Subject: Bench robot for our handheld multichannel pipettes

Our customers in small labs fill plates and run serial dilutions by hand with our electronic multichannel pipettes. Their wrists suffer and columns get skipped. We want a small benchtop robot that holds the pipette and works its tips in a microplate, a row of tubes and a reagent trough. The pipette meters the liquid itself and takes its commands by radio. We expect to sell 400 a year.

It must take our 8, 12 and 16 channel pipettes: 280 g, 245 mm tall above two 3 mm end ledges. The nose below the ledges is 17 mm thick, 12 mm deep and 116 mm long (12 channels) or 80 mm (8 and 16). The shoulder is 54 mm wide, 79 mm above the ledges, under a 22 mm neck. Fitting and removing the pipette must need no tools and no more than 20 N.

Tip ends hang 60 to 100 mm below the ledges. Plates follow ANSI/SLAS 1-2004 (127.76 x 85.48 mm), stand up to 45 mm high and go in either way round. Every well of 96 and 384 well plates must be reached; the operator may step in between halves of a 384 plate. We also need twelve 0.2 ml tubes, 21 mm long, at 9 mm pitch. Our troughs are hollow underneath, need a 49 x 143 mm place and are 25 mm high.

Height should be set in steps of 0.1 mm or finer and columns in steps of 0.3 mm or finer, with the full lift done in 4 s. The pipette must not sink if the power fails.

Bench space is 380 x 380 mm. Height is limited to 420 mm empty, and 550 mm with a pipette fully raised. One person carries it, so 12 kg at most. It works indoors at 5 to 40 °C, gets splashed, and is wiped with soap or 70% alcohol. We want no mains voltage inside the unit. It must run from its own keys, without a computer.

---

## What the tips have to reach

Three motions follow from the ware. Across the columns, a 96 well plate spans 99 mm and the outer 384 wells lie 2.25 mm further out at each side. Along the tip row, a pipette at 9 mm pitch covers a 384 plate only if it can shift 4.5 mm, with the 96 well position midway.

The height follows from the stack. With the trough deck 25 mm above the bench, the shortest tips need the ledges down at 25 + 60 = 85 mm. With the plate standing at 69 mm, the longest tips must clear 69 + 45 + 100 = 214 mm. I give the ledges 62 to 242 mm, a stroke of 180 mm. A raised pipette then tops out at 242 + 245 = 487 mm.

The main hand load is the 20 N allowed for releasing the pipette. It acts 128 mm in front of the tower's spine, which makes 2.6 N m.

## Move the plate, not the tower

A travelling tower would carry the lift, its motor and the pipette back and forth. A shuttling plate carrier moves far less, so the tower stands still. The carrier is 139 mm wide and needs 171.5 mm of travel to bring the last 384 column under the tips. I allow 175 mm, and the two together set the 340 mm width.

The trough could ride on the carrier too, but an open trough would then be started and stopped at every column. It stands on the fixed deck under the tip row instead, and the carrier passes above it. The trough's top is at 50 mm. The 21 mm tubes hang from a rack whose top is at 77 mm, so they end no lower than 56 mm, and the carrier's springs reach down to 62 mm.

The carrier is a milled aluminium plate with two crossed pockets, 128.3 x 86.1 mm, one for each way round. A spring blade at one corner of each pushes the plate against the opposite sides. A rack with twelve conical seats sits on the left edge.

## A lift that stays up

A toothed belt alone is the simple lift. On a 20 tooth pulley it moves 40 mm a turn, so a full step of a 1.8° motor is 0.2 mm, against the 0.1 mm asked. The 12 N or so of arm and pipette would also put 12 x 6.37 = 76 N mm on a motor whose unpowered detent is about 12 N mm. The arm would drop.

I use a Tr8 screw with 4 mm lead. A motor on top of it would add 34 mm plus a coupling to a 380 mm tower and break the 420 mm limit. The shuttle's rail occupies the space below. So the motor stands behind the spine and drives the screw through a belt, 40 teeth to 20. That gives 8 mm a motor turn: 0.04 mm a step, and 72 mm/s at 540 rpm.

The lead angle is 10.3°, so the screw isn't safely self-locking. With thread friction of 0.1, the weight leaves 12 x 3.5 x tan 4.4° = 3.2 N mm on the screw and 6.5 N mm on the motor, inside its detent.

The shuttle has no weight to hold, so a plain belt serves, with 0.2 mm steps.

Each axis runs on one size 12 profile rail with a long ball block. The spine is a 72 x 10 mm aluminium plate. With the carriage at the top, 2.6 N m bends it by 2560 x 305² / (2 x 69000 x 6000) = 0.29 mm, and only while a hand presses. A heel block behind widens its footing to 40 mm.

The arm leaves the tower on two 8 mm legs through two 10 mm slots. One 44 mm opening would be simpler but would lay the screw bare, so a stainless strip fills the middle.

## Holding a pipette without tools

Clamp screws would hold the pipette but take time and both hands. Here two fixed hooks carry its ledges. The seats are 19.5 mm wide for a 17 mm nose, so it goes in leaning by up to 21° and is swung upright. A sprung acetal rocker then snaps two barbs over its shoulder, while two ball plungers press from behind.

Each of its two torsion springs gives 193000 x 1⁴ / (64 x 4.6 x 4.67) = 140 N mm a radian. Preloaded by 24°, the pair gives 118 N mm at rest and about 176 N mm after 12° of swing. At the thumb pad, 14.5 mm from the pin, that is 8 to 12 N. Clicking in should take about 5 N at the handle, an estimate.

For the 80 mm nose, a lever folds down between the hooks and offers a narrower seat. A ball detent holds it in both positions.

## The half-pitch shift by hand

A third motor would put more mass and a moving cable on the arm, for a motion needed once or twice a plate. The operator may step in, so a finger lever turns an eccentric with 2.25 mm throw, and the holder slides 4.5 mm on hardened pins in bronze bushes. Ball plungers mark the middle and both ends. The play in journal and crank adds up to 0.07 mm.

## What 400 a year allows

The housing has slopes, bosses and sockets. Injection tools are hard to justify at this volume, and folded sheet would leave seams on a wet deck. I cast it in polyurethane in low-pressure tools: 4 mm walls, 0.5° draft (0.2° on the tall tower shell), brass inserts and side cores for the openings.

The floor is laser-cut steel plate, 6.35 mm thick. Its 4.5 kg lies only 10 to 16 mm above the bench. A sideways push of 20 N on the handle at full height, 372 mm up, makes 7.4 N m. The 98 N weight, acting about 100 mm inside the line of the feet, resists with 9.8 N m. Against a backward push the rear feet stand nearer the centre of mass; that sum is still to be done, and the feet moved back if it falls short.

Precise pieces are milled from 6061 aluminium, with each rail seat and its neighbouring faces cut in one set-up. The frame and the shuttle's carriage are anodised; the plate carrier, rack, lift carriage, arm and holder are still bare in the model, and those that get splashed need it too. Motor mounts, flags and the belt clamp are laser-cut stainless; where they are bent, the inside radius is one thickness. The keypad is one unbroken formed PET film, so alcohol has no edge to enter round the keys.

Motors, rails, screw, nut, belts, pulleys, bearings, plungers, optical switches and the external 24 V adapter are bought.

## Building it from the floor up

Posts, beam, feet and controller go on the floor plate, followed by the shuttle's rail, motor and belt. The tower is built aside. Each screw bearing is tightened with the carriage run up to it, which lines the screw up with the rail. Four screws from below fix the finished tower.

The front shell with its keypad follows, then the carrier, rear cover and tower shell. The arm comes last, on two dowels that level the tip row.

## Check against the brief

- Bench space: met without a guard, 340 x 339 mm of the 380 x 380 mm allowed, or about 351 mm wide with the supply plug; the mains adapter lies apart.
- Height: met, 380 mm empty (limit 420) and 487 mm with a raised pipette (limit 550).
- Mass: met without a guard, 10 kg against 12 kg.
- Pipettes: met for both nose lengths, with seats of 116.3 and 80.3 mm.
- Fitting and release: met by calculation, about 5 N in and 8 to 12 N out, rising to 15 N if the pad is pushed onto its stop, all below 20 N.
- Wells, tubes and trough: met, with 3.5 mm of shuttle travel spare, and 23 mm below and 28 mm above in height; twelve tube seats at 9 mm pitch, and a 49 x 143 mm place for the trough.
- Steps: met, 0.04 mm in height (0.1 asked) and 0.2 mm across (0.3 asked).
- Lift time: 180 / 72 = 2.5 s plus starting and stopping; to be tested.
- No sinking without power: to be tested, since it rests on thread friction and motor detent.
- Temperature and wiping: materials chosen for it, but the splashed bare aluminium still needs anodising; to be tested.
- No mains voltage inside: met, the mains adapter stands outside and feeds in 24 V.
- Running from its own keys: six keys are provided; the firmware and the radio link to the pipette are to be tested.

One danger can't stay: the lift has no guard and can press the tips onto a hand with an estimated 45 to 80 N before it stalls; firmware can lower that. Before release it needs a clear guard round the working area, with a switch that stops both motors when it is opened; its fit within the 380 mm of bench space, its weight within the 2 kg left and the reach to keys, plates and pipette have to be worked out. The model still lacks this guard and its switch.

Some weak spots stay open. The tower and carrier slots are unsealed, and only a rear wall with a lip keeps deck spills from the drive; a splash test must show whether the slots need wipers. The carrier's springs clear the console by just 0.9 mm; casting tolerance and the carrier's sag under a hand have to be added up, and the console lowered if they use up the gap. The width lever can't be gripped with the arm fully down, so the arm must be raised first.

design.py (build123d, millimetres) builds the pieces and their assembly, and ends with product, the parts list, where each made piece names the folder of its shop programs. Its other words: bodies: what moves as one, the first standing still; joins: how the copies of a body hold; joints: a tree, each at 0 in the pose drawn; after: joints that move first; flexible: thin and springy; stops: copies that meet at the end of a range; loops: pins that close a linkage; couples: gears, screws, belts and cables; followers: pushed along until they touch; springs: their two ends; cables: drawn only; order: each copy with the way it comes from, and how far; show: about six seconds of the product at work; along: threaded on before the wire is fixed; beside: lies by the product; prop: only held or worked on; in_place: wound, tied or threaded where it sits; carries: the load of its use; yearly: how many are made in a year; spec: the ratings, loads, sizes and flows of such a product; turn: leaves its place by turning; aside: pushed off its place meanwhile; harnesses: wires and cables with their ends, holds and runs, cut to length. Part 1 of 3:

FILE: design.py
"""Benchtop pipetting robot: a tower lifts a handheld multichannel pipette over a shuttling microplate."""
from math import acos, atan2, cos, degrees, hypot, pi, radians, sin, sqrt, tan

from build123d import *


# Housing
WIDTH, WALL, DRAFT, CORNER, EDGE, SEAM = 340, 4, 0.5, 6, 2, 0.6
RIM_Z, DECK_Z, BROW_Z, CONSOLE_Z, LIP_Z = 12, 25, 47.5, 61, 64
COVER_Z, HUMP_Z, COLLAR_Z, CAP_Z, TOP_Z = 84, 110, 116, 373.5, 380
STEP_Y, FRONT_Y, BASE_Y, TOWER_Y, BACK_Y, HUMP_Y = 182, 184, 188, 251, 273, 338
CONSOLE_X, SLOPE = 20.5, 24
TOWER_X, TOWER_W, TOWER_DRAFT, TOWER_GAP = -29.5, 93, 0.2, 44
SLOT_X, SLOT_Z = (-93, 162), 77.5
LOCATOR_H = 1.5
VENT_W, VENT_L, VENT_PITCH = 3, 23, 7
DIMPLE_X, DIMPLE_Z, DIMPLE_D, DIMPLE_DEEP = 24, (138, 352), 22, 4
STRIP_T, STRIP_W, STRIP_END_W, STRIP_Y = 3.04, 24, 43, 184.5
TAB_W, TAB_Y, RELIEF = 7.9, 201, 1.6
NAMEPLATE, LABEL = (48, 21, 0.5), (84, 56, 0.25)

# Frame
FOOT_H, CHASSIS_T = 10, 6.35
FLOOR = FOOT_H + CHASSIS_T
POST_X, COVER_SCREW_Z = (-88.5, 33.5, 130.5), (29.5, 72.5)
POST_T, POST_Y, POST_Z, COVER_GRIP, SHELL_CLEAR = 10, (232, 267), 78, 5, 4.6
SPINE_W, SPINE_Y, HEEL_L, HEEL_H, RAIL_SINK, SHOULDER = 72, (232, 242), 30, 20, 1, 1.5
BEAM_X, BEAM_W, BEAM_H, SEAT_Z, ARCH_X = (-116, 163), 25, 30, 37, 43

# Guides and drives: size 12 miniature rails, NEMA 17 motors, 2 mm pitch belts, a Tr8x4 (P2) screw
X_STROKE, Z_STROKE, OVERRUN = 175, 180, 1
RAIL_L, RAIL_W, RAIL_H, RAIL_PITCH, RAIL_HOLES, RAIL_WEB = 245, 12, 8, 25, 10, 3.5
RUNNER_L, RUNNER_W, RUNNER_H, RUNNER_HOLES = 45.4, 27, 13, 20
MOTOR_W, MOTOR_L, MOTOR_HOLES, SHAFT_D, SHAFT_FLAT = 42.3, 34, 31, 5, 2
MOUNT_T, MOUNT_H, MOUNT_W, MOUNT_NECK, MOUNT_FOOT, MOTOR_SLOT = 2.28, 32.7, 66, 44, 26, (-3.4, 1)
BELT_PITCH, BELT_W, BELT_T, TEETH, BIG_TEETH, LEAD, STARTS = 2, 6, 0.63, 20, 40, 4, 2
X_RAIL_Y, X_BELT_Y, X_MOTOR_X, X_MOTOR_Y, X_RUNNER = 204, 226, -127.5, 233, 116
X_CARRIAGE_L, X_CARRIAGE_W, CLAMP_L, CLAMP_T, CLAMP_Y = 70, 30, 20, 3.04, (212, 230.5)
SCREW_Y, Z_BELT_Z, Z_MOTOR_Z, Z_RUNNER, Z_SENSOR_Z = 205, 88.6, 73, 141.5, 349
Z_CARRIAGE_L, Z_CARRIAGE_Y, HOUSING_T, HOUSING_W, HOUSING_Y = 55, 192, 10, 44, 192
BUFFER, BEARING_D, BEARING_W, FLAG_T, NUT_FLANGE, SENSOR_BASE = 10, 16, 5, 0.91, 3.5, 3
BEARING_SEAT, BEARING_LIP, NUT_D, NUT_BORE, MOUNT_SLOT, GROOVE, X_FLAG_SIZE = 16.01, 13, 10.2, 10.6, 3, (17, 1.2, 0.8), (15.4, 8, 18)
IDLER_W, IDLER_D, IDLER_SPACER, BUFFER_STUD, FOOT_STUD = 8.5, 18, 1.5, 10, 6
X_AXIS_Z, BEAM_Z = FLOOR + MOUNT_H, FLOOR + BEAM_H
X_ENDS = (X_RUNNER - X_CARRIAGE_L / 2, X_RUNNER + X_CARRIAGE_L / 2)
Z_ENDS = (Z_RUNNER - Z_CARRIAGE_L / 2, Z_RUNNER + Z_CARRIAGE_L / 2)
HOUSING_Z = (Z_ENDS[0] - BUFFER, Z_ENDS[1] + Z_STROKE + BUFFER)
BEARING_PROUD = (0.1, 0.6)  # the lower bearing is clamped in its seat, the upper one floats
SCREW_THREAD = (HOUSING_Z[0] + BEARING_PROUD[0], HOUSING_Z[1] - BEARING_PROUD[1])
PULLEY_R = {teeth: round(teeth * BELT_PITCH / (2 * pi) - 0.254, 2) for teeth in (TEETH, BIG_TEETH)}
LEDGE_Z = X_AXIS_Z + PULLEY_R[TEETH]

# Plate carrier: two SBS nests, and seats for 0.2 ml tubes at pitch 9
ROW_Y = 104
CARRIER_X, CARRIER_Y, CARRIER_Z, TONGUE_X = (20.5, 159.5), (34, 182.5), (66, 73), 86
PLATE_L, PLATE_W = 127.76, 85.48  # ANSI/SLAS 1-2004
NEST_L, NEST_W, NEST_DEEP, LEAD_IN, LANDSCAPE_X, PORTRAIT_X = 128.3, 86.1, 4, 0.8, 90.5, 80.5
RACK_X, RACK_L, RACK_EAR, RACK_T = (12, 25.5, 36), 110, 10.5, 4
TUBE_X, TUBES, TUBE_PITCH, TUBE_MOUTH, TUBE_CONE, TUBE_SINK = 16.8, 12, 9, 5.8, 17, 7.2
LEAF_T, LEAF_R, LEAF_W, LEAF_REACH, LEAF_RISE, LEAF_LIP, LEAF_FLARE, LEAF_WINDOW = 0.38, 1.6, 5, 3.9, 3.8, 4, 45, 9
LEAF_PAD, LEAF_SINK, LEAF_ARM, LEAF_BLADE, LEAF_ROOT, LEAF_FOOT = 1.52, 1, 15, (-4.1, -1.8), 0.8, 6

# Arm and holder: x from the tower's middle, y from the middle of the tip row, but the bracket's y from the base's front
BRACKET_W, BRACKET_Y, BRACKET_Z = 42, (173, 175, 183), (66, 121, 176)
SHIELD_T, SHIELD_PLAY, SHIELD_RELIEF = 0.91, 0.25, 2
ARM_X, HOLDER_X, BEVEL = (-31, -21), (-20.5, -9.5), 0.5
HOLDER_L, NECK_L, HOLDER_Z = 132, 54, (62, 99, 119, 150.5)
HOOK_T, HOOK_W, HOOK_TIP, HOOK_BARB = 5, 8, 17, 5
# A pipette's lower housing stands on ledges at the ends of its nose, and its heights count from them
NOSE_W, NOSE_H, NOSE_LEDGE, WIDE_NOSE, NARROW_NOSE = 17, 12, 3, 116, 80
PIPETTE_Z, HANDLE_Z, HANDLE_D = (35, 55, 79), (95, 130, 245), (22, 32, 46)
CHANNELS, FITTING_D, FITTING_L, PIPETTE_OUT = 12, 4.5, 10, 110
NOSE_PLAY, SEAT_BACK, HOOK_TONGUE, LEAN = 0.3, -11, -14.5, 21  # the room behind the nose lets it enter at that lean
WIDE_SEAT, NARROW_SEAT = (WIDE_NOSE + NOSE_PLAY) / 2, (NARROW_NOSE + NOSE_PLAY) / 2
PIN_X, FLAP_PIN, FLAP_GRIP, FLAP_PLAY, FLAP_RIM, FLAP_DETENT, FLAP_LEAD = -16.5, 2.5, 5, 0.1, 3, (4.5, 19), 12
FLAP_Z, FLAP_HALF = HOLDER_Z[0] + HOOK_T / 2, NARROW_NOSE / 2 + HOOK_W
GUIDE_D, GUIDE_L, GUIDE_Y, GUIDE_END, GUIDE_Z, BUSH, BUSH_LAND = 5, 24, 24, 34, (105, 81), (10, 8, 33), 4
LEVER_X, LEVER_Z, LEVER_L, LEVER_BEVEL, HUB_D = (-40, -31.3), 97, 29, 1, 22
THROW, JOURNAL_D, COLLAR_D, COLLAR_T, CRANK_D, CRANK_L, STUB_L, CROSS_PIN_X = 2.25, 8, 11, 2, 6, 4.5, 14.8, -35.3
DETENT_R, DETENT_D, BALL_D, JOURNAL_PLAY, LEG_HOLE, KEY_HOLE, COLLAR_SEAT = 8.5, 2, 2.5, 0.03, 1.6, 2.4, 11.3
CROSS_PIN, HOOK_PIN, ARM_PIN = 2.5, 2, 3
ROCKER_X, ROCKER_Z, ROCKER_W, ROCKER_TILT, ROCKER_PIN = -17, 146, 40, 4, 3
ROCKER_TOP, ROCKER_UNDER, PAD_L, PRONG_X, PRONG_W, FORK_W = 4.5, 5, 28, (10, 38), 51, 30
BARB_X, BARB_Z, BARB_LAND, RAMP, DISH_X, DISH_R, DISH_DEEP = 26.5, (-6, -3.5), 1, 30, -14.5, 42, 1.2
TOE, ROOT_Z, BELLY_X = 7, -1, (12.5, 18)
UNDERCUT = 14
WIRE, COIL_R, COIL_PITCH, COIL_ANGLE, COIL_Y, SPRING_LEGS, PRELOAD = 1, 2.3, 1.15, 1524.5, (12.5, -7.5), (11, 8), 24
NOTCH = ROCKER_UNDER * cos(radians(ROCKER_TILT)) + TOE * sin(radians(ROCKER_TILT))
HEEL = ROCKER_X - HOLDER_X[0] - BEVEL
ROCKER_SWING = ROCKER_TILT + degrees(acos(ROCKER_UNDER / hypot(NOTCH, HEEL)) - atan2(HEEL, NOTCH))
BALL_SEAT = sqrt(BALL_D**2 - DETENT_D**2) / 2

# Keypad and controller
KEYPAD_X, KEYPAD_UP, FILM, EMBOSS = 95.5, 16.3, (129, 26, 0.254), 0.5
ARROWS, ARROW = [(-52, 5.2, 0), (-52, -5.2, 180), (-32, 0, 90), (-22.5, 0, -90)], (13, 7.5, 2.2)
SQUARES, SQUARE, LAMP, LAMP_D, LAMP_RISE = [(19, 0), (49.5, 0)], 14, 4.5, 2.6, 0.3
KEY_BOARD, SPACER_T, BEDDING, KEY_PLUG, KEY_TRAVEL, STEM_D, SWITCH_H = (122, 17, 1), 1.8, 0.2, (-3, 0), 0.25, 2, 2
KEYS = dict(zip(("UP", "DOWN", "LEFT", "RIGHT", "START", "POWER"), [key[:2] for key in ARROWS] + SQUARES))
KEY_NETS, COILS = ["UP", "DOWN", "LEFT", "RIGHT", "GND", "START", "RUN_LAMP", "POWER", "ON_LAMP"], ["A2", "A1", "B1", "B2"]
BOARD, BOARD_AT, STANDOFF = (105, 115, 1.6), (112.5, 124), 12
JACK_Y, USB_Y, JACK_H, USB_H, ADAPTER_L = 163, 138, 6.5, 5.5, 132
BOARD_TOP = FLOOR + STANDOFF + BOARD[2]

PITCH = {2: 0.4, 3: 0.5, 4: 0.7, 5: 0.8}
CLEAR, SUNK, GRIP, WASHER_T = {2: 2.4, 3: 3.4, 4: 4.5}, {3: 6.72, 4: 8.96}, 5.5, 0.5
PRESS, GUIDE_PRESS, SOFT_PRESS, SLIP, EASE = 0.01, 0.015, 0.03, 0.02, 0.2  # holes for m6 pins: tight to 3 across, at 5 and in acetal; close; free
UP, DOWN, LEFT, RIGHT, FORE, AFT = (0, 0, 1), (0, 0, -1), (-1, 0, 0), (1, 0, 0), (0, -1, 0), (0, 1, 0)
BOTH, CUT = (-1, 1), Mode.SUBTRACT
ABOVE, BELOW = (Align.CENTER, Align.CENTER, Align.MIN), (Align.CENTER, Align.CENTER, Align.MAX)


def facing(way, *points):
    """Places at the points, each with its z along the way."""
    return [Plane(point, z_dir=way).location for point in points]


def lifted(places, height):
    return [place * Pos(0, 0, height) for place in places]


def within(frames, places):
    return [frame * place for frame in frames for place in places]


def square(side, z):
    return [Pos(i * side / 2, j * side / 2, z) for i in BOTH for j in BOTH]


def about(middle, size):
    return middle - size / 2, middle + size / 2


# Where the units stand
TOWER, HOLDER = Pos(TOWER_X, 0, 0), Pos(TOWER_X, ROW_Y, 0)
X_RAIL, X_BLOCK = Pos(X_RUNNER - X_STROKE / 2, X_RAIL_Y, SEAT_Z), Pos(X_RUNNER, X_RAIL_Y, SEAT_Z)
Z_RAIL, Z_BLOCK = (Plane((0, SPINE_Y[0] + RAIL_SINK, z), UP, FORE).location for z in (sum(HOUSING_Z) / 2, Z_RUNNER))
X_MOTOR, Z_MOTOR = Pos(X_MOTOR_X, X_MOTOR_Y, X_AXIS_Z) * Rot(90, 0, 0), Pos(0, SPINE_Y[1] + MOUNT_H, Z_MOTOR_Z)
X_PULLEY, IDLER = (Pos(x, y, X_AXIS_Z) * Rot(-90, 0, 0) for x, y in ((X_MOTOR_X, X_BELT_Y), (POST_X[2], POST_Y[0] - IDLER_SPACER - IDLER_W / 2)))
SCREW_PULLEY, Z_PULLEY = (Pos(TOWER_X, y, Z_BELT_Z) for y in (SCREW_Y, Z_MOTOR.position.Y))
X_SENSOR = Pos(BEAM_X[0] + 6, X_RAIL_Y, BEAM_Z) * Rot(0, 0, -90)
Z_SENSOR = Pos((BRACKET_W + FLAG_T) / 2, SPINE_Y[0], Z_SENSOR_Z) * Rot(90, 0, 0)
X_FLAG = Plane((X_ENDS[0], X_RAIL_Y + FLAG_T / 2, 55), FORE, LEFT).location
HOUSINGS = [Pos(0, 0, HOUSING_Z[0]), Pos(0, 0, HOUSING_Z[1]) * Rot(0, 180, 0)]
POSTS = [Pos(x, 0, 0) for x in POST_X]
# Each nest is off the tip row by half its play, so that the spring pushes the plate onto the row
NESTS = [Pos(LANDSCAPE_X, ROW_Y - (NEST_W - PLATE_W) / 2), Pos(PORTRAIT_X, ROW_Y + (NEST_L - PLATE_L) / 2) * Rot(0, 0, 90)]
LEAVES = within(NESTS[::-1], [Pos(NEST_L / 2, -NEST_W / 2, CARRIER_Z[0]) * Rot(0, 0, -45)])
BUSHES = [Pos(PIN_X, side * GUIDE_Y, sum(GUIDE_Z) / 2) for side in BOTH]
HOOKS = [Pos(0, 0, HOLDER_Z[0] - HOOK_T / 2) * Rot(turn, 0, 0) for turn in (180, 0)]
FLAP, ROCKER = Pos(PIN_X, 0, FLAP_Z), Pos(ROCKER_X, 0, ROCKER_Z) * Rot(0, ROCKER_TILT, 0)
PIVOT = Pos(NOSE_W / 2 + LEAD_IN * tan(radians(LEAN / 2)), 0, HOLDER_Z[0] - LEAD_IN)
PIPETTE = PIVOT * Rot(0, LEAN, 0) * PIVOT.inverse() * Pos(0, 0, HOLDER_Z[0])
SPRINGS = [Pos(ROCKER_X, y, ROCKER_Z) * Rot(90, 0, 0) for y in COIL_Y]
LEG_TIPS = [Pos(COIL_R, -SPRING_LEGS[0]) * Rot(-90, 0, 0), Rot(0, 0, COIL_ANGLE) * Pos(COIL_R, SPRING_LEGS[1], COIL_PITCH * COIL_ANGLE / 360) * Rot(90, 0, 0)]
KEYPAD = Pos(KEYPAD_X, 0, BROW_Z) * Rot(SLOPE, 0, 0) * Pos(0, KEYPAD_UP, -FILM[2])
FRONT_FACE = Pos(135.5, 0, RIM_Z) * Rot(90 - DRAFT, 0, 0) * Pos(0, 19.5, 0)
BACK_FACE = Pos(82, BACK_Y, RIM_Z) * Rot(DRAFT - 90, 0, 0) * Pos(0, -38, 0)
MAIN_BOARD = Pos(*BOARD_AT, FLOOR + STANDOFF)
PLUG = Pos(WIDTH / 2, JACK_Y, BOARD_TOP + JACK_H)
ADAPTER, FERRITE = Pos(114, 372, 0) * Rot(0, 0, -11), Pos(206, 146, 9) * Rot(0, 0, -30)

# Holes, each placed at its mouth
FEET = facing(DOWN, *[(side * x, y, FOOT_H) for x, y in ((148, 24), (110, 250)) for side in BOTH])
SHELL_HOLES = facing(DOWN, *[(x, y, FLOOR) for x, y in ((-125, 14), (-150, 168), (5, 14), (5, 168), (156, 48))])
POST_HOLES = facing(DOWN, (0, POST_Y[0] + 6, FLOOR), (0, POST_Y[0] + 18, FLOOR))
BEAM_HOLES = facing(DOWN, *[(x, X_RAIL_Y, FLOOR) for x in (-71.5, 3.5, 128.5)])
SPINE_HOLES = facing(DOWN, *[(side * 27, sum(SPINE_Y) / 2, FLOOR) for side in BOTH])
HEEL_HOLES = facing(DOWN, *[(side * 27, SPINE_Y[1] + HEEL_L - 7, FLOOR) for side in BOTH])
HEEL_TIES = facing(FORE, *[(side * 14, SPINE_Y[1], FLOOR + 13) for side in BOTH])
FRAME_HOLES = within(POSTS, POST_HOLES) + BEAM_HOLES + within([TOWER], SPINE_HOLES + HEEL_HOLES)
COVER_HOLES = facing(AFT, *[(0, POST_Y[1], z) for z in COVER_SCREW_Z])
TOWER_HOLES = facing(AFT, *[(side * DIMPLE_X, SPINE_Y[1], z) for z in DIMPLE_Z for side in BOTH])
RAIL_ROW = [Pos((k - (RAIL_HOLES - 1) / 2) * RAIL_PITCH, 0, 0) for k in range(RAIL_HOLES)]
MOUNT_HOLES = facing(AFT, *[(side * 26.5, -MOUNT_H, -16) for side in BOTH])
SENSOR_HOLES = [Pos(side * 9.5, 0, 0) for side in BOTH]
HOUSING_HOLES = facing(AFT, *[(side * 8, SPINE_Y[0], -HOUSING_T / 2) for side in BOTH])
TAB_HOLES = [Pos(side * 17.5, 196, 0) for side in BOTH]
KEEPER_HOLES = [Pos(side * 11, SCREW_Y, 0) for side in BOTH]
Z_BUFFER = Pos(15, 214, 0)
X_BUFFERS = [Pos(x, X_RAIL_Y + 7, BEAM_Z) for x in (X_ENDS[0] - X_STROKE - BUFFER / 2, X_ENDS[1] + OVERRUN + BUFFER / 2)]
CLAMP_HOLES = [Pos(X_ENDS[0] + x, 219, LEDGE_Z) for x in (4.5, 14.5)]
GROOVES = [Pos(X_ENDS[0] + x, CLAMP_Y[1], LEDGE_Z) for x in range(0, CLAMP_L + 1, BELT_PITCH)]
X_FLAG_HOLES = [Pos(x, 0, 0) for x in (6, 12)]
Z_FLAG_HOLES = facing(RIGHT, *[(BRACKET_W / 2, 212, z) for z in (143, 161)])
NUT_HOLES = [Pos(0, side * 8, 0) for side in BOTH]
NUT = Pos(0, SCREW_Y, Z_ENDS[1])
TONGUE_HOLES = [Pos(x, y, CARRIER_Z[0]) for x, y in ((96, 198), (142, 196), (142, 212))]
RACK_HOLES = [Pos(30.5, ROW_Y + side * (RACK_L - RACK_EAR) / 2, CARRIER_Z[1]) for side in BOTH]
LEAF_HOLES = facing(DOWN, *[(x, -LEAF_ARM - LEAF_FOOT / 2, LEAF_SINK) for x in (2, 8)])
LEG_HOLES = facing(FORE, *[(side * 16.5, Z_CARRIAGE_Y, z) for z in (127, 164) for side in BOTH])
ARM_HOLES, ARM_DOWELS = (facing(LEFT, *[(ARM_X[1], 178 - ROW_Y, z) for z in row]) for row in ((78, 93, 108), (70, 116)))
BUSH_HOLES = facing(RIGHT, *[(ARM_X[1] - PIN_X, 0, side * 4) for side in BOTH])
GUIDE_PINS = facing(FORE, (PIN_X, -GUIDE_END, GUIDE_Z[0])) + facing(AFT, *[(PIN_X, GUIDE_END, z) for z in GUIDE_Z])
FEATHERS, FEATHER_CUT = [Pos(PIN_X, side * 50, GUIDE_Z[0] + 5) for side in BOTH], (4, 4.5)
HOOK_SCREW, HOOK_DOWEL = (-12.8, 61.7), (-13.4, 52)
HOOK_HOLES, DOWEL_HOLES = (facing(DOWN, *[(x, side * y, HOLDER_Z[0]) for side in BOTH]) for x, y in (HOOK_SCREW, HOOK_DOWEL))
FLAP_PINS = [Plane((PIN_X, side * HOLDER_L / 2, FLAP_Z), z_dir=(0, side, 0)).location for side in BOTH]
ROW_DETENTS = facing(LEFT, *[(LEVER_X[1], 0, LEVER_Z + side * DETENT_R) for side in BOTH])
WIDTH_DETENT = facing(AFT, (FLAP_DETENT[0], WIDE_SEAT, FLAP_DETENT[1]))
BACK_PADS = facing(RIGHT, *[(-NOSE_W / 2, side * 12, 114) for side in BOTH])  # they press the pipette against the barbs
PLUNGERS = ROW_DETENTS + within([FLAP], WIDTH_DETENT) + BACK_PADS
BOARD_HOLES = [Pos(i * (BOARD[0] / 2 - 6), j * (BOARD[1] / 2 - 5), 0) for i in BOTH for j in BOTH] + [Pos(BOARD[0] / 2 - 6, 0, 0)]
TIES = [*[Pos(x, 224, FLOOR) for x in (-75, -5)], *[Pos(x, y, FLOOR) * Rot(0, 0, -90) for x, y in ((18, 240), (ARCH_X, 178), (ARCH_X, 140))],
        *[Plane((TOWER_X + 29, SPINE_Y[0], z), DOWN, FORE).location for z in (310, 220, 130)]]


def block(x, y, z, mode=Mode.ADD):
    with Locations((min(x), min(y), min(z))):
        Box(*(abs(b - a) for a, b in (x, y, z)), align=Align.MIN, mode=mode)


def rod(d, z0, z1, mode=Mode.ADD):
    with Locations((0, 0, z0)):
        Cylinder(d / 2, z1 - z0, align=ABOVE, mode=mode)


def outline(*corners):
    """A face through corners (u, v) or (u, v, radius)."""
    with BuildSketch(mode=Mode.PRIVATE) as sketch:
        points = [corner[:2] for corner in corners]
        clockwise = Face(Wire.make_polygon(points)).normal_at().Z < 0
        Polygon(points[::-1] if clockwise else points, align=None)
        for u, v, radius in (corner for corner in corners if len(corner) == 3):
            fillet(sketch.vertices().sort_by_distance((u, v, 0))[0], radius)
    return sketch.sketch


def symmetric(*half):
    return outline(*half, *[(-u, *rest) for u, *rest in reversed(half)])


def panel(u, v, radius):
    return outline((u[0], v[0], radius), (u[1], v[0], radius), (u[1], v[1], radius), (u[0], v[1], radius))


def prism(face, span, plane=Plane.XY, taper=0, mode=Mode.ADD):
    return extrude(plane.offset(span[0]) * face, span[1] - span[0], taper=taper, mode=mode)


def drilled(places, d, depth):
    with Locations(*places):
        Cylinder(d / 2, depth, align=BELOW, mode=CUT)


def tapped(places, d, depth):
    """Blind threads, with the tap drill three pitches deeper."""
    drilled(places, d, depth)
    drilled(places, d - PITCH[d], depth + 3 * PITCH[d])


def coned(places, d, small, depth):
    with Locations(*places):
        Cone(small / 2, d / 2, depth, align=BELOW, mode=CUT)


def countersunk(places, d, depth):
    """Clearance holes for ISO 10642 screws."""
    drilled(places, CLEAR[d], depth)
    coned(places, SUNK[d], d, (SUNK[d] - d) / 2)


def counterbored(places, d, depth, grip):
    """Clearance holes for ISO 4762 screws, which clamp the last of the depth."""
    drilled(places, CLEAR[d], depth)
    drilled(places, 1.5 * d + 1.5, depth - grip)


def rim(shape, axis=Axis.Z, end=-1):
    return shape.edges().group_by(axis)[end]


def drafted_box(x, y, top, inset, edge):
    """A body of the housing, or with an inset the room inside it."""
    with BuildPart(mode=Mode.PRIVATE) as body:
        prism(panel((x[0] + inset, x[1] - inset), (y[0] + inset, y[1] - inset), CORNER - inset / 2), (RIM_Z, top - inset), taper=DRAFT)
        if edge:
            fillet(rim(body), edge)
    return body.part


def base_body(inset):
    with BuildPart(mode=Mode.PRIVATE) as body:
        add(drafted_box(about(0, WIDTH), (0, BACK_Y), CONSOLE_Z, inset, 0))
        split(bisect_by=Plane(KEYPAD).offset(FILM[2] - 1.5 * inset), keep=Keep.BOTTOM)
        prism(panel((-WIDTH, CONSOLE_X + inset), (-WIDTH, STEP_Y + inset), 3 + inset), (DECK_Z - inset, LIP_Z), taper=-DRAFT, mode=CUT)
        if not inset:
            fillet([edge for edge in body.edges() if edge.center().Z > RIM_Z + 1 and is_crease(body.part, edge)], EDGE)
        split(bisect_by=Plane.XZ.offset(-BASE_Y))
    return body.part


def is_crease(solid, edge):
    a, b = (face.normal_at(edge @ 0.5) for face in solid.faces() if edge in face.edges())
    return a.get_angle(b) > 5


def make_base_shell():
    with BuildPart() as shell:
        add(base_body(0))
        add(base_body(WALL), mode=CUT)
        prism(panel((SLOT_X[0] + 1, SLOT_X[1] - 1), (BASE_Y - 3.5, BASE_Y - 0.5), 1), (CONSOLE_Z, LIP_Z), taper=3)  # spill lip
        with BuildPart(mode=Mode.PRIVATE) as locators:  # for the trough bases, centred under the tip row
            with BuildSketch(Plane((TOWER_X, ROW_Y, DECK_Z))):
                add(symmetric((38, 75.5, 6), (38, 61.5, 3), (24.5, 61.5, 2), (24.5, 71.5, 7.5)))
                add(outline((4, 25, 2), (21.5, 25, 2), (21.5, 50.5, 10), (4, 50.5, 2)))
                mirror(about=Plane.YZ)
                mirror(about=Plane.XZ)
                add(outline((42, -11, 7), (53, -11), (53, 11), (42, 11, 7)))
            extrude(amount=LOCATOR_H, dir=UP)
            fillet(rim(locators), 1)
        add(locators.part)
        # Bosses for the inserts
        with BuildPart(mode=Mode.PRIVATE) as bosses:
            with Locations(*SHELL_HOLES):
                Cone(5.5, 4.5, CONSOLE_Z - FLOOR, align=BELOW)
            add(base_body(WALL / 2), mode=Mode.INTERSECT)
        add(bosses.part)
        drilled(SHELL_HOLES, 4, 6)
        # Keypad recess, and under it a bed for the key board with a window for its plug
        slope, bed = Plane(KEYPAD), -SPACER_T - KEY_BOARD[2]
        prism(panel(about(0, FILM[0] + 0.4), about(0, FILM[1] + 0.4), 3.2), (0, 1), slope, taper=-SLOPE, mode=CUT)
        along, (low, high) = about(0, KEY_BOARD[0] + 0.8), about(0, KEY_BOARD[1] + 0.4)
        loft([slope.offset(z) * panel(along, (low, high + (z - bed) * tan(radians(SLOPE + DRAFT))), 1) for z in (bed - BEDDING, 1)], mode=CUT)
        extrude(slope.offset(bed) * panel(about(KEY_PLUG[0], 20), about(KEY_PLUG[1] + 1, 11), 2), 2 * WALL, DOWN, mode=CUT)
        # Openings for the supply and USB plugs
        drilled(facing(RIGHT, PLUG.position), 12, 2 * WALL)
        prism(panel(about(USB_Y, 15), about(BOARD_TOP + USB_H, 14), 2), about(WIDTH / 2, 4 * WALL), Plane.YZ, mode=CUT)
    return shell.part


def make_rear_cover():
    tower = about(TOWER_X, TOWER_W)
    with BuildPart() as cover:
        # Blend round the foot of the tower
        add(drafted_box(tower, (FRONT_Y, HUMP_Y), HUMP_Z, 0, 0))
        block(about(0, WIDTH), (0, 2 * HUMP_Y), (0, COVER_Z))
        fillet(cover.edges().filter_by_position(Axis.Z, COVER_Z - 0.1, COVER_Z + 0.1).filter_by(lambda edge: edge.length < WIDTH / 2), 3)
        block(about(TOWER_X, TOWER_W + 8), (FRONT_Y + 3, BACK_Y - 3), about(COVER_Z, 8), Mode.INTERSECT)
        for inset, mode in ((0, Mode.ADD), (WALL, CUT)):
            add(drafted_box(about(0, WIDTH), (FRONT_Y, BACK_Y), COVER_Z, inset, EDGE), mode=mode)
            add(drafted_box(tower, (SCREW_Y, HUMP_Y), HUMP_Z, inset, EDGE), mode=mode)
            add(drafted_box(tower, (FRONT_Y, TOWER_Y), COLLAR_Z + inset, inset, 0), mode=mode)
        block(about(0, WIDTH), (0, BASE_Y + 1), (0, CONSOLE_Z + SEAM), CUT)
        block(SLOT_X, (0, BASE_Y + WALL), (0, SLOT_Z), CUT)
        block(about(TOWER_X, TOWER_GAP), (0, BASE_Y + WALL), (0, COLLAR_Z), CUT)
        with Locations(*POSTS):
            block(about(0, POST_T + 2), (POST_Y[1], BACK_Y - 2), (FLOOR + 2, COVER_Z - 2))  # pads
        countersunk(lifted(within(POSTS, COVER_HOLES), COVER_GRIP), 4, COVER_GRIP)
        drilled(lifted(within(POSTS, COVER_HOLES), COVER_GRIP + 2), SUNK[4], 2)
        for x, y, z, count in ((TOWER_X, HUMP_Y, 77.5, 8), (X_MOTOR_X, BACK_Y, 56, 5)):
            with BuildSketch(Plane((x, y, z), RIGHT, FORE)), GridLocations(VENT_PITCH, 0, count, 1):
                SlotOverall(VENT_L, VENT_W, rotation=90)
            extrude(amount=WALL + 1, mode=CUT)
    return cover.part


def tower_section(inset):
    return panel(about(0, TOWER_W - 2 * inset), (FRONT_Y + inset, TOWER_Y - inset), max(CORNER - inset, 1))


def make_tower_shell():
    neck = (COLLAR_Z - RIM_Z) * tan(radians(DRAFT))
    with BuildPart() as shell:
        prism(tower_section(neck), (COLLAR_Z, CAP_Z), taper=-TOWER_DRAFT)
        chamfer(rim(shell) + rim(shell, end=0), BEVEL)
        prism(tower_section(neck + WALL), (COLLAR_Z, CAP_Z), taper=-TOWER_DRAFT, mode=CUT)
        block(about(0, TOWER_GAP), (0, SCREW_Y), (COLLAR_Z, CAP_Z), CUT)
        for side in BOTH:
            block(about(side * DIMPLE_X, 16), (SPINE_Y[1], TOWER_Y - 3), (COLLAR_Z + 1, DIMPLE_Z[1] + 12))  # ribs
        mouths = lifted(TOWER_HOLES, TOWER_Y - SPINE_Y[1])
        coned(mouths, DIMPLE_D + 1, 10, DIMPLE_DEEP)
        drilled(mouths, 5, 10)
    return shell.part


def make_tower_cap():
    with BuildPart() as cap:
        prism(tower_section(0), (CAP_Z, TOP_Z), taper=1)
        fillet(rim(cap), EDGE)
        chamfer(rim(cap, end=0), BEVEL)
        prism(tower_section(WALL + 0.4), (CAP_Z, CAP_Z - 5), taper=1)  # spigot
        prism(tower_section(WALL + 3), (CAP_Z - 5, TOP_Z - WALL), taper=1, mode=CUT)
    return cap.part


def folded(plane, line, thickness, radius, span):
    """Sheet folded along its middle line, with one inside radius."""
    with BuildSketch(mode=Mode.PRIVATE) as section:
        with BuildLine():
            FilletPolyline(*line, radius=radius + thickness / 2)
        trace(line_width=thickness)
    prism(section.sketch, span, plane)


def strip_face(tab):
    """The centre strip seen from the front, with tabs of that length before they are folded back."""
    low, high = HOUSING_Z[0] - STRIP_T, HOUSING_Z[1] + STRIP_T
    edge, root, waist = STRIP_END_W / 2, STRIP_END_W / 2 - TAB_W, STRIP_W / 2
    return symmetric((edge, SLOT_Z, 0.5), (edge, low + tab), (root, low + tab), (root, low - RELIEF, 0.7), (waist, low - RELIEF, 0.7),
                     (waist, high + RELIEF, 0.7), (root, high + RELIEF, 0.7), (root, high - tab), (edge, high - tab), (edge, CAP_Z - SEAM, 0.5))


def make_centre_strip():
    middle = STRIP_Y + STRIP_T / 2
    with BuildPart() as strip:
        prism(strip_face(0), about(-middle, STRIP_T), Plane.XZ)
        for z, way in zip(HOUSING_Z, (STRIP_T, -STRIP_T)):
            for side in BOTH:
                line = (middle, z - 1.5 * way), (middle, z + way / 2), (TAB_Y, z + way / 2)
                folded(Plane.YZ, line, STRIP_T, STRIP_T, about(side * (STRIP_END_W - TAB_W) / 2, TAB_W))
        drilled(within(HOUSINGS, lifted(TAB_HOLES, STRIP_T)), 3, STRIP_T)
    return strip.part


def chassis_face():
    inset = WALL + 1.5
    side, back, (left, right) = WIDTH / 2 - inset, BACK_Y - inset, about(TOWER_X, TOWER_W - 2 * inset)
    corners = (-side, inset), (side, inset), (side, back), (right, back), (right, HUMP_Y - inset), (left, HUMP_Y - inset), (left, back), (-side, back)
    return outline(*[(*corner, 4) for corner in corners])


def make_chassis():
    with BuildPart() as chassis:
        prism(chassis_face(), (FOOT_H, FLOOR))
        chamfer(rim(chassis, end=0), BEVEL)  # the unit is lifted by this edge
        countersunk(lifted(FRAME_HOLES, CHASSIS_T), 4, CHASSIS_T)
        drilled(lifted(SHELL_HOLES, CHASSIS_T), SHELL_CLEAR, CHASSIS_T)  # oversize, for the casting's scatter
        drilled(FEET, 5, CHASSIS_T)
        drilled(within([X_MOTOR], MOUNT_HOLES), 4, CHASSIS_T)
        drilled(within([MAIN_BOARD], lifted(BOARD_HOLES, -STANDOFF)), 3, CHASSIS_T)
    return chassis.part


def make_post():
    with BuildPart() as post:
        block(about(0, POST_T), POST_Y, (FLOOR, POST_Z))
        tapped(POST_HOLES, 4, 11)
        tapped(COVER_HOLES, 4, 10)
        tapped(facing(FORE, (0, POST_Y[0], X_AXIS_Z)), 3, 12)
    return post.part


def make_beam():
    with BuildPart() as beam:
        block(BEAM_X, about(X_RAIL_Y, BEAM_W), (FLOOR, BEAM_Z))
        with Locations(X_RAIL):  # rail seat with a shoulder behind it
            block(about(0, RAIL_L + 1), about(0, BEAM_W), (0, BEAM_H), CUT)
            block(about(0, RAIL_L - 40), (RAIL_W / 2, BEAM_W / 2), (0, 2))
        block(about(ARCH_X, 24), about(X_RAIL_Y, BEAM_W), (FLOOR, FLOOR + 10), CUT)  # arch for the loom
        tapped(within([X_RAIL], RAIL_ROW) + within([X_SENSOR], SENSOR_HOLES), 3, 6)
        tapped(X_BUFFERS, 4, BUFFER_STUD + 2)
        tapped(BEAM_HOLES, 4, 11)
    return beam.part


def make_spine():
    thick = SPINE_Y[1] - SPINE_Y[0]
    with BuildPart() as spine:
        block(about(0, SPINE_W), SPINE_Y, (FLOOR, HOUSING_Z[1] + HOUSING_T))
        prism(panel(about(0, 30), about(Z_BELT_Z - 0.5, 10), 3.5), (-SPINE_Y[1], -SPINE_Y[0]), Plane.XZ, mode=CUT)  # belt window
        groove = panel((-RAIL_W / 2, RAIL_W / 2 + 1), about(Z_RAIL.position.Z, RAIL_L + 8), 3.5)  # the rail lies against its left flank
        prism(groove, (-SPINE_Y[0] - RAIL_SINK, -SPINE_Y[0]), Plane.XZ, mode=CUT)
        drilled(within([Z_RAIL], RAIL_ROW) + within([Z_SENSOR], SENSOR_HOLES), 3, thick)
        drilled(TOWER_HOLES + within([Z_MOTOR], MOUNT_HOLES), 4, thick)
        counterbored(lifted(within(HOUSINGS, HOUSING_HOLES) + HEEL_TIES, thick), 4, thick, GRIP)
        tapped(SPINE_HOLES, 4, 11)
    return spine.part


def make_spine_heel():
    with BuildPart() as heel:
        block(about(0, SPINE_W), (SPINE_Y[1], SPINE_Y[1] + HEEL_L), (FLOOR, FLOOR + HEEL_H))
        tapped(HEEL_HOLES + HEEL_TIES, 4, 12)
    return heel.part


def make_bearing_housing():
    with BuildPart() as housing:
        block(about(0, HOUSING_W), (HOUSING_Y, SPINE_Y[0]), (-HOUSING_T, 0))
        drilled([Pos(0, SCREW_Y)], BEARING_SEAT, BEARING_W - BEARING_PROUD[0])  # G6 sliding seat of a 625 bearing
        drilled([Pos(0, SCREW_Y)], BEARING_LIP, HOUSING_T)
        drilled(TAB_HOLES, CLEAR[3], HOUSING_T)
        drilled([Z_BUFFER, *KEEPER_HOLES], 4, HOUSING_T)
        tapped(HOUSING_HOLES, 4, 12)
    return housing.part


def mount_face(foot):
    """The motor mount's upright, running on to that distance below the shaft."""
    with BuildSketch(mode=Mode.PRIVATE) as face:
        add(symmetric((MOUNT_W / 2, -foot), (MOUNT_W / 2, 15 - MOUNT_H, 2), (MOUNT_NECK / 2, 15 - MOUNT_H, 2), (MOUNT_NECK / 2, MOUNT_NECK / 2, 3)))
        slack, taut = MOTOR_SLOT
        with Locations((0, (slack + taut) / 2)):  # NEMA 17, slotted to lay on and tension the lift belt
            SlotCenterToCenter(taut - slack, 22.5, rotation=90, mode=CUT)
            with Locations(*square(MOTOR_HOLES, 0)):
                SlotCenterToCenter(taut - slack, CLEAR[3], rotation=90, mode=CUT)
    return face.sketch


def make_motor_mount():
    middle = MOUNT_T / 2
    with BuildPart() as mount:
        prism(mount_face(MOUNT_H - 6), (0, MOUNT_T))
        folded(Plane.YZ, ((6 - MOUNT_H, middle), (middle - MOUNT_H, middle), (middle - MOUNT_H, -MOUNT_FOOT)), MOUNT_T, MOUNT_T, about(0, MOUNT_W))
        with BuildSketch(*[Plane(hole.position, RIGHT, AFT) for hole in MOUNT_HOLES]):  # slotted to tension the shuttle belt
            SlotCenterToCenter(MOUNT_SLOT, CLEAR[4])
        extrude(amount=MOUNT_T, mode=CUT)
    return mount.part


def make_x_carriage():
    (left, right), (front, back), under = X_ENDS, about(X_RAIL_Y, X_CARRIAGE_W), SEAT_Z + RUNNER_H
    lug = left + CLAMP_L
    with BuildPart() as carriage:
        prism(outline((left, front), (right, front), (right, back), (lug, back, 4.5), (lug, CLAMP_Y[1]), (left, CLAMP_Y[1])), (under, CARRIER_Z[0]))
        block(about(X_RUNNER, 28), (X_RAIL_Y + RUNNER_W / 2, back), (under - SHOULDER, under))  # squares the nests to the runner's reference edge
        prism(panel((0, lug), (CLAMP_Y[0], BACK_Y), 4.5), (LEDGE_Z + BELT_T, CARRIER_Z[0]), mode=CUT)  # heel of the clamp
        prism(panel((0, lug), (CLAMP_Y[0] + 4, BACK_Y), 4.5), (LEDGE_Z, CARRIER_Z[0]), mode=CUT)
        block(X_ENDS, (back, BACK_Y), (LEDGE_Z, CARRIER_Z[0]), CUT)  # free way for the belt
        with BuildSketch(*GROOVES):  # for the belt's teeth
            SlotOverall(*GROOVE[:2], rotation=90)
        extrude(amount=-GROOVE[2], mode=CUT)
        counterbored(within([X_BLOCK], square(RUNNER_HOLES, CARRIER_Z[0] - SEAT_Z)), 3, CARRIER_Z[0] - under, 5)
        drilled(CLAMP_HOLES, 3, LEDGE_Z - under)
        tapped(TONGUE_HOLES, 4, 10.5)
        tapped(within([X_FLAG], X_FLAG_HOLES), 3, 6)
    return carriage.part


def make_belt_clamp():
    with BuildPart() as clamp:
        prism(panel((X_ENDS[0], X_ENDS[0] + CLAMP_L - 0.5), (CLAMP_Y[0] + 0.5, CLAMP_Y[1]), 4), (LEDGE_Z + BELT_T, LEDGE_Z + BELT_T + CLAMP_T))
        drilled(lifted(CLAMP_HOLES, BELT_T + CLAMP_T), CLEAR[3], CLAMP_T)
    return clamp.part


def make_x_flag():
    foot, wide, blade = X_FLAG_SIZE
    with BuildPart() as flag:
        folded(Plane.XZ, ((foot, FLAG_T / 2), (FLAG_T / 2, FLAG_T / 2), (FLAG_T / 2, blade)), FLAG_T, FLAG_T, about(0, wide))
        drilled(lifted(X_FLAG_HOLES, FLAG_T), CLEAR[3], FLAG_T)
    return flag.part


def make_z_carriage():
    back = Z_BLOCK.position.Y - RUNNER_H
    with BuildPart() as carriage:
        block(about(0, BRACKET_W), (Z_CARRIAGE_Y, back), Z_ENDS)
        block((-BRACKET_W / 2, -RUNNER_W / 2), (back, back + SHOULDER), Z_ENDS)  # for the runner's reference edge
        counterbored(within([Z_BLOCK], square(RUNNER_HOLES, Z_BLOCK.position.Y - Z_CARRIAGE_Y)), 3, back - Z_CARRIAGE_Y, 5)
        drilled([NUT], NUT_BORE, Z_CARRIAGE_L)
        tapped(LEG_HOLES + within([NUT], NUT_HOLES), 3, 8)
        tapped(Z_FLAG_HOLES, 3, 6)
    return carriage.part


def make_z_flag():
    top = Z_SENSOR_Z - Z_STROKE + 2
    with BuildPart() as flag:
        blade = outline((207, 138, 1), (217, 138, 1), (217, top - 10, 1), (227, top - 10, 1), (227, top, 1), (207, top, 1))
        prism(blade, (BRACKET_W / 2, BRACKET_W / 2 + FLAG_T), Plane.YZ)
        drilled(lifted(Z_FLAG_HOLES, FLAG_T), CLEAR[3], FLAG_T)
    return flag.part


def make_plate_carrier():
    (left, right), (front, back), top, end = CARRIER_X, CARRIER_Y, CARRIER_Z[1], X_RAIL_Y + X_CARRIAGE_W / 2
    with BuildPart() as carrier:
        prism(outline((left, front, 4), (right, front, 4), (right, end, 4), (TONGUE_X, end, 4), (TONGUE_X, back, 7), (left, back, 4)), CARRIER_Z)
        with BuildSketch(Plane.XY.offset(top)) as nests:  # SBS nests, landscape and portrait
            with Locations(*NESTS):
                Rectangle(NEST_L, NEST_W)
            fillet(nests.vertices(), 1.5)
        extrude(amount=-NEST_DEEP, mode=CUT)
        chamfer(rim(carrier), LEAD_IN)
        with BuildSketch(Plane.XY.offset(top)), Locations(*NESTS):  # reliefs at the ends and corners
            RectangleRounded(NEST_L + 2, 46, 4)
            with GridLocations(NEST_L - 2, NEST_W - 2, 2, 2):
                Circle(2.6)
        extrude(amount=-NEST_DEEP, mode=CUT)
        drilled(within(LEAVES, facing(DOWN, (-1.2, 0, 0))), LEAF_WINDOW, top - CARRIER_Z[0])
        for leaf in LEAVES:  # seats of the springs' feet
            prism(panel((-6, 12), about(LEAF_HOLES[0].position.Y, LEAF_FOOT + 0.4), 2.5), (0, LEAF_SINK), Plane(leaf), mode=CUT)
        tapped(within(LEAVES, LEAF_HOLES), 2, 3.7)
        drilled(RACK_HOLES, 3, top - CARRIER_Z[0])
        countersunk(lifted(TONGUE_HOLES, top - CARRIER_Z[0]), 4, top - CARRIER_Z[0])
    return carrier.part


def foot_face():
    """The rounded foot of a plate spring, and the pad that clamps it."""
    with BuildSketch(mode=Mode.PRIVATE) as face:
        near, far = (Vector(hole.position.X, hole.position.Y) for hole in LEAF_HOLES)
        SlotCenterPoint((near + far) / 2, far, LEAF_FOOT)
    return face.sketch


def make_plate_spring():
    """A finger at the nest's corner, on a blade that stands on edge under the carrier; it follows plate corners of R1.6 to R4.8."""
    x, middle, flare, low = LEAF_T / 2 - LEAF_REACH, LEAF_R + LEAF_T / 2, radians(LEAF_FLARE), LEAF_BLADE[0]
    knee, lip, foot = LEAF_RISE + middle * tan(flare / 2), LEAF_LIP + middle * tan(flare / 2), LEAF_SINK - LEAF_T / 2
    with BuildPart() as spring:
        folded(Plane.XZ, ((x, low), (x, knee), (x + lip * sin(flare), knee + lip * cos(flare))), LEAF_T, LEAF_R, about(0, LEAF_W))
        # Blade and foot
        block(about(x, LEAF_T), (-LEAF_ARM, 0), LEAF_BLADE)
        folded(Plane.XZ, ((x, low), (x, foot), (LEAF_HOLES[0].position.X, foot)), LEAF_T, LEAF_R, (LEAF_ARM, LEAF_ARM + LEAF_FOOT))
        fillet(spring.edges().filter_by(Axis.X).filter_by_position(Axis.Z, *about(LEAF_BLADE[1], 0.1)), LEAF_ROOT)
        prism(foot_face(), about(foot, LEAF_T))
        drilled(lifted(LEAF_HOLES, LEAF_T), CLEAR[2], LEAF_T)
    return spring.part


def make_spring_pad():
    with BuildPart() as pad:
        prism(foot_face(), (LEAF_SINK - LEAF_T - LEAF_PAD, LEAF_SINK - LEAF_T))
        drilled(lifted(LEAF_HOLES, LEAF_T + LEAF_PAD), CLEAR[2], LEAF_PAD)
    return pad.part


TUBE_SEATS = [Pos(TUBE_X, ROW_Y + (k - (TUBES - 1) / 2) * TUBE_PITCH, CARRIER_Z[1] + RACK_T) for k in range(TUBES)]

def make_tube_rack():
    (left, waist, ear), (front, back) = RACK_X, about(ROW_Y, RACK_L)
    with BuildPart() as rack:
        face = outline((left, front, 3), (ear, front, 3), (ear, front + RACK_EAR, 2), (waist, front + RACK_EAR, 2.5),
                       (waist, back - RACK_EAR, 2.5), (ear, back - RACK_EAR, 2), (ear, back, 3), (left, back, 3))
        prism(face, (CARRIER_Z[1], CARRIER_Z[1] + RACK_T))
        coned(TUBE_SEATS, TUBE_MOUTH, TUBE_MOUTH - 2 * RACK_T * tan(radians(TUBE_CONE / 2)), RACK_T)  # cone of a 0.2 ml tube
        coned(TUBE_SEATS, TUBE_SINK, TUBE_SINK - 3, 1.5)
        countersunk(lifted(RACK_HOLES, RACK_T), 3, RACK_T)
    return rack.part


def make_arm_bracket():
    (front, step, back), (under, waist, top) = BRACKET_Y, BRACKET_Z
    with BuildPart() as bracket:
        side = outline((front, under), (back, under), (back, waist), (Z_CARRIAGE_Y, waist), (Z_CARRIAGE_Y, top - 2.5), (step, top - 2.5), (step, waist), (front, waist))
        prism(side, about(0, BRACKET_W), Plane.YZ)
        block(about(0, STRIP_W + 2), (back, Z_CARRIAGE_Y), (waist, top), CUT)  # the strip passes between the legs
        for x in about(0, BRACKET_W):
            block(about(x, 2), (step, step + 1), (waist, top), CUT)  # room for the shield's bends
        counterbored(lifted(LEG_HOLES, Z_CARRIAGE_Y - step), 3, Z_CARRIAGE_Y - step, 10)
        tapped(within([Pos(0, ROW_Y)], ARM_HOLES), 4, 12)
        drilled(within([Pos(0, ROW_Y)], ARM_DOWELS), ARM_PIN - PRESS, 7)
    return bracket.part


def make_shield():
    side, front, back = (BRACKET_W + SHIELD_T) / 2 + SHIELD_PLAY, BRACKET_Y[1] - SHIELD_T / 2, BRACKET_Y[2]
    under, top = BRACKET_Z[1] + SEAM, BRACKET_Z[2] + SHIELD_T / 2
    with BuildPart() as shield:
        folded(Plane.XY, ((-side, back), (-side, front), (side, front), (side, back)), SHIELD_T, SHIELD_T, (under, top - SHIELD_RELIEF))
        folded(Plane.YZ, ((front, under), (front, top), (back, top)), SHIELD_T, SHIELD_T, about(0, BRACKET_W - SHIELD_RELIEF))
    return shield.part


def make_arm_plate():
    back, under, thick = BRACKET_Y[2] - ROW_Y, BRACKET_Z[0], ARM_X[1] - ARM_X[0]
    with BuildPart() as arm:
        side = outline((-64, under, 2), (back, under, 2), (back, 120, 2), (28, 120, 8), (20, 135, 8), (-20, 135, 8), (-28, 120, 12), (-64, 100, 6))
        prism(side, ARM_X, Plane.YZ)
        chamfer(rim(arm, Axis.X) + rim(arm, Axis.X, 0), BEVEL)
        counterbored(lifted(ARM_HOLES, thick), 4, thick, GRIP)
        drilled(lifted(ARM_DOWELS, thick), ARM_PIN + SLIP, thick)
        drilled(within(BUSHES, BUSH_HOLES), 3, thick)
        drilled(ROW_DETENTS, 4, 2 * thick)
        drilled(facing(RIGHT, (ARM_X[1], 0, LEVER_Z)), JOURNAL_D, thick)
        drilled(facing(RIGHT, (ARM_X[1], 0, LEVER_Z)), COLLAR_SEAT, COLLAR_T)
    return arm.part


def make_guide_bush():
    """The holder slides in the short eyes of two bushes, and the fork of the rear one keeps it upright; its pins need not be parallel."""
    (thick, wide, high), seat, eye, bore = BUSH, ARM_X[1] - PIN_X, (GUIDE_Z[0] - GUIDE_Z[1]) / 2, GUIDE_D + JOURNAL_PLAY
    with BuildPart() as bush:
        block((seat, seat + thick), about(0, wide), about(0, high / 2))
        block((seat, seat + thick), about(0, BUSH_LAND), about(0, high))
        drilled(facing(AFT, (0, wide / 2, eye)), bore, wide)
        prism(panel(about(0, bore), (-high, 3 - eye), 2.2), about(0, wide), Plane.XZ, mode=CUT)
        counterbored(lifted(BUSH_HOLES, thick), 3, thick, 5)
    return bush.part


def make_holder_plate():
    under, hip, neck, top = HOLDER_Z
    cheek, recess, edge = ROCKER_W / 2 + 0.3, FLAP_HALF + FLAP_PLAY, HOLDER_L / 2
    tips, bar = FLAP_Z + HOOK_TIP - PIN_X + 1, FLAP_Z + SEAT_BACK - PIN_X + 1
    with BuildPart() as holder:
        side = symmetric((recess, under + 7, 2.5), (recess, under), (edge, under), (edge, hip, 6), (NECK_L / 2, neck, 10),
                         (NECK_L / 2, top, 2.5), (cheek, top, 1), (cheek, ROCKER_Z - NOTCH - 4, 2.5), (cheek - 5.5, ROCKER_Z - NOTCH - 4, 2.5), (cheek - 5.5, ROCKER_Z - NOTCH))
        prism(side, HOLDER_X, Plane.YZ)
        # Recess for the raised width lever and for a finger each side of its front jaw, windows for the bushes and the eccentric's slot
        bay = symmetric((recess, 0), (recess, bar, 2.5), (WIDE_SEAT, bar, 6), (WIDE_SEAT, tips, 7), (GUIDE_END, tips, 2.5), (GUIDE_END, bar, 2.5))
        for room in (bay, panel((-FLAP_HALF, -GUIDE_Y), (bar + HOOK_W, tips), 2.5)):
            prism(room, (PIN_X - HOOK_T / 2, HOLDER_X[1]), Plane.YZ, mode=CUT)
        chamfer(rim(holder, Axis.X) + rim(holder, Axis.X, 0), BEVEL)
        for _, y, z in (bush.position for bush in BUSHES):
            prism(panel(about(y, BUSH[1] + 2 * THROW + 1.2), about(z, BUSH[2] + 1.2), 2.5), HOLDER_X, Plane.YZ, mode=CUT)
        with BuildSketch(Plane.YZ.offset(HOLDER_X[0])):
            SlotCenterPoint((0, LEVER_Z - 1.5), (0, LEVER_Z), CRANK_D)
        extrude(amount=CRANK_L, mode=CUT)
        drilled(GUIDE_PINS, GUIDE_D - GUIDE_PRESS, GUIDE_L + 1)
        drilled(lifted(GUIDE_PINS, edge), GUIDE_D + EASE, edge)
        drilled(FEATHERS, *FEATHER_CUT)  # blunts the edges where the upper bores leave the slopes
        drilled(facing(FORE, (ROCKER_X, -NECK_L / 2, ROCKER_Z)), ROCKER_PIN - PRESS, NECK_L)
        drilled(FLAP_PINS, FLAP_PIN - PRESS, edge - recess)
        drilled(FLAP_PINS, FLAP_PIN + EASE, edge - recess - FLAP_GRIP)
        drilled(within([FLAP], lifted(WIDTH_DETENT, HOOK_W)), DETENT_D, HOOK_W)
        drilled(BACK_PADS, 4, 15)
        drilled(facing(UP, *[(ROCKER_X + COIL_R - 0.2, y, ROCKER_Z - NOTCH) for y in COIL_Y]), LEG_HOLE, 6.5)
        tapped(HOOK_HOLES, 3, 8)
        drilled(DOWEL_HOLES, HOOK_PIN - PRESS, 6)
    return holder.part


def make_hook():
    """One piece serves front and rear, turned over; its tongue carries the lowered width lever."""
    outer, nose, barb = HOLDER_L / 2, NOSE_W / 2, WIDE_SEAT - HOOK_BARB
    with BuildPart() as hook:
        face = outline((HOLDER_X[0], outer), (HOLDER_X[0], FLAP_HALF + 2), (HOOK_TONGUE, FLAP_HALF + 2, 1.7), (HOOK_TONGUE, FLAP_HALF - 7, 1), (SEAT_BACK, FLAP_HALF - 7, 1),
                       (SEAT_BACK, WIDE_SEAT, 1.7), (nose, WIDE_SEAT, 1.7), (nose, barb, 1), (HOOK_TIP, barb, 4.5), (HOOK_TIP, outer, 8))
        prism(face, about(0, HOOK_T))
        chamfer(rim(hook) + rim(hook, end=0), LEAD_IN)
        countersunk(facing(UP, (*HOOK_SCREW, HOOK_T / 2)) + facing(DOWN, (*HOOK_SCREW, -HOOK_T / 2)), 3, HOOK_T)
        drilled([Pos(*HOOK_DOWEL, HOOK_T / 2)], HOOK_PIN + SLIP, HOOK_T)
        drilled(facing(FORE, (PIN_X + FLAP_DETENT[1], WIDE_SEAT, HOOK_T - FLAP_DETENT[0])), DETENT_D, 1)  # detent of the lowered lever
    return hook.part


def lever_mouth():
    return panel((-NARROW_SEAT, NARROW_SEAT), (FLAP_LEAD, NOSE_W / 2 - PIN_X), 1.7)


def make_width_lever():
    """Drawn raised. Lowered, its rim lies above the hooks and its sunk seat level with them; the front jaw is pinched by hand, the rear one carries the detent on a wing."""
    (back, seat), near, far, tip = about(0, HOOK_T), SEAT_BACK - PIN_X, NOSE_W / 2 - PIN_X, HOOK_TIP - PIN_X
    barb, wing, wall, (low, high) = NARROW_SEAT - HOOK_BARB, WIDE_SEAT - 0.3, FLAP_HALF - FLAP_RIM, about(FLAP_DETENT[1], HOOK_W)
    with BuildPart() as lever:
        face = symmetric((NARROW_NOSE / 2, 2, 1.7), (NARROW_NOSE / 2, back), (FLAP_HALF, back), (FLAP_HALF, low, 1.7), (wing, low, 1.5), (wing, high, 1.5), (FLAP_HALF, high, 1.7),
                         (FLAP_HALF, tip, 8), (barb, tip, 4.5), (barb, far, 1), (NARROW_SEAT, far, 1.7), (NARROW_SEAT, near, 1.7))
        prism(face, (back, seat + HOOK_T), Plane.YZ)
        # Step over the hooks' tongues, room for the thumb, and the seat with its lead-in
        block((seat, seat + HOOK_T), about(0, HOLDER_L), (back, near + 1), CUT)
        block((back, seat + HOOK_T), (-WIDE_SEAT, -FLAP_HALF), (0, tip), CUT)
        prism(symmetric((wall, near + 1.8, 2.5), (wall, tip - FLAP_RIM, 5)), (back, seat), Plane.YZ, mode=CUT)
        prism(lever_mouth(), (seat + LEAD_IN, seat), Plane.YZ, taper=-45, mode=CUT)
        drilled(facing(FORE, (0, -FLAP_HALF, 0)), FLAP_PIN + JOURNAL_PLAY, 2 * FLAP_HALF)  # through, so that the pins can be driven out
        tapped(WIDTH_DETENT, 4, 10.5)
        drilled(WIDTH_DETENT, KEY_HOLE, WIDE_SEAT)
    return lever.part
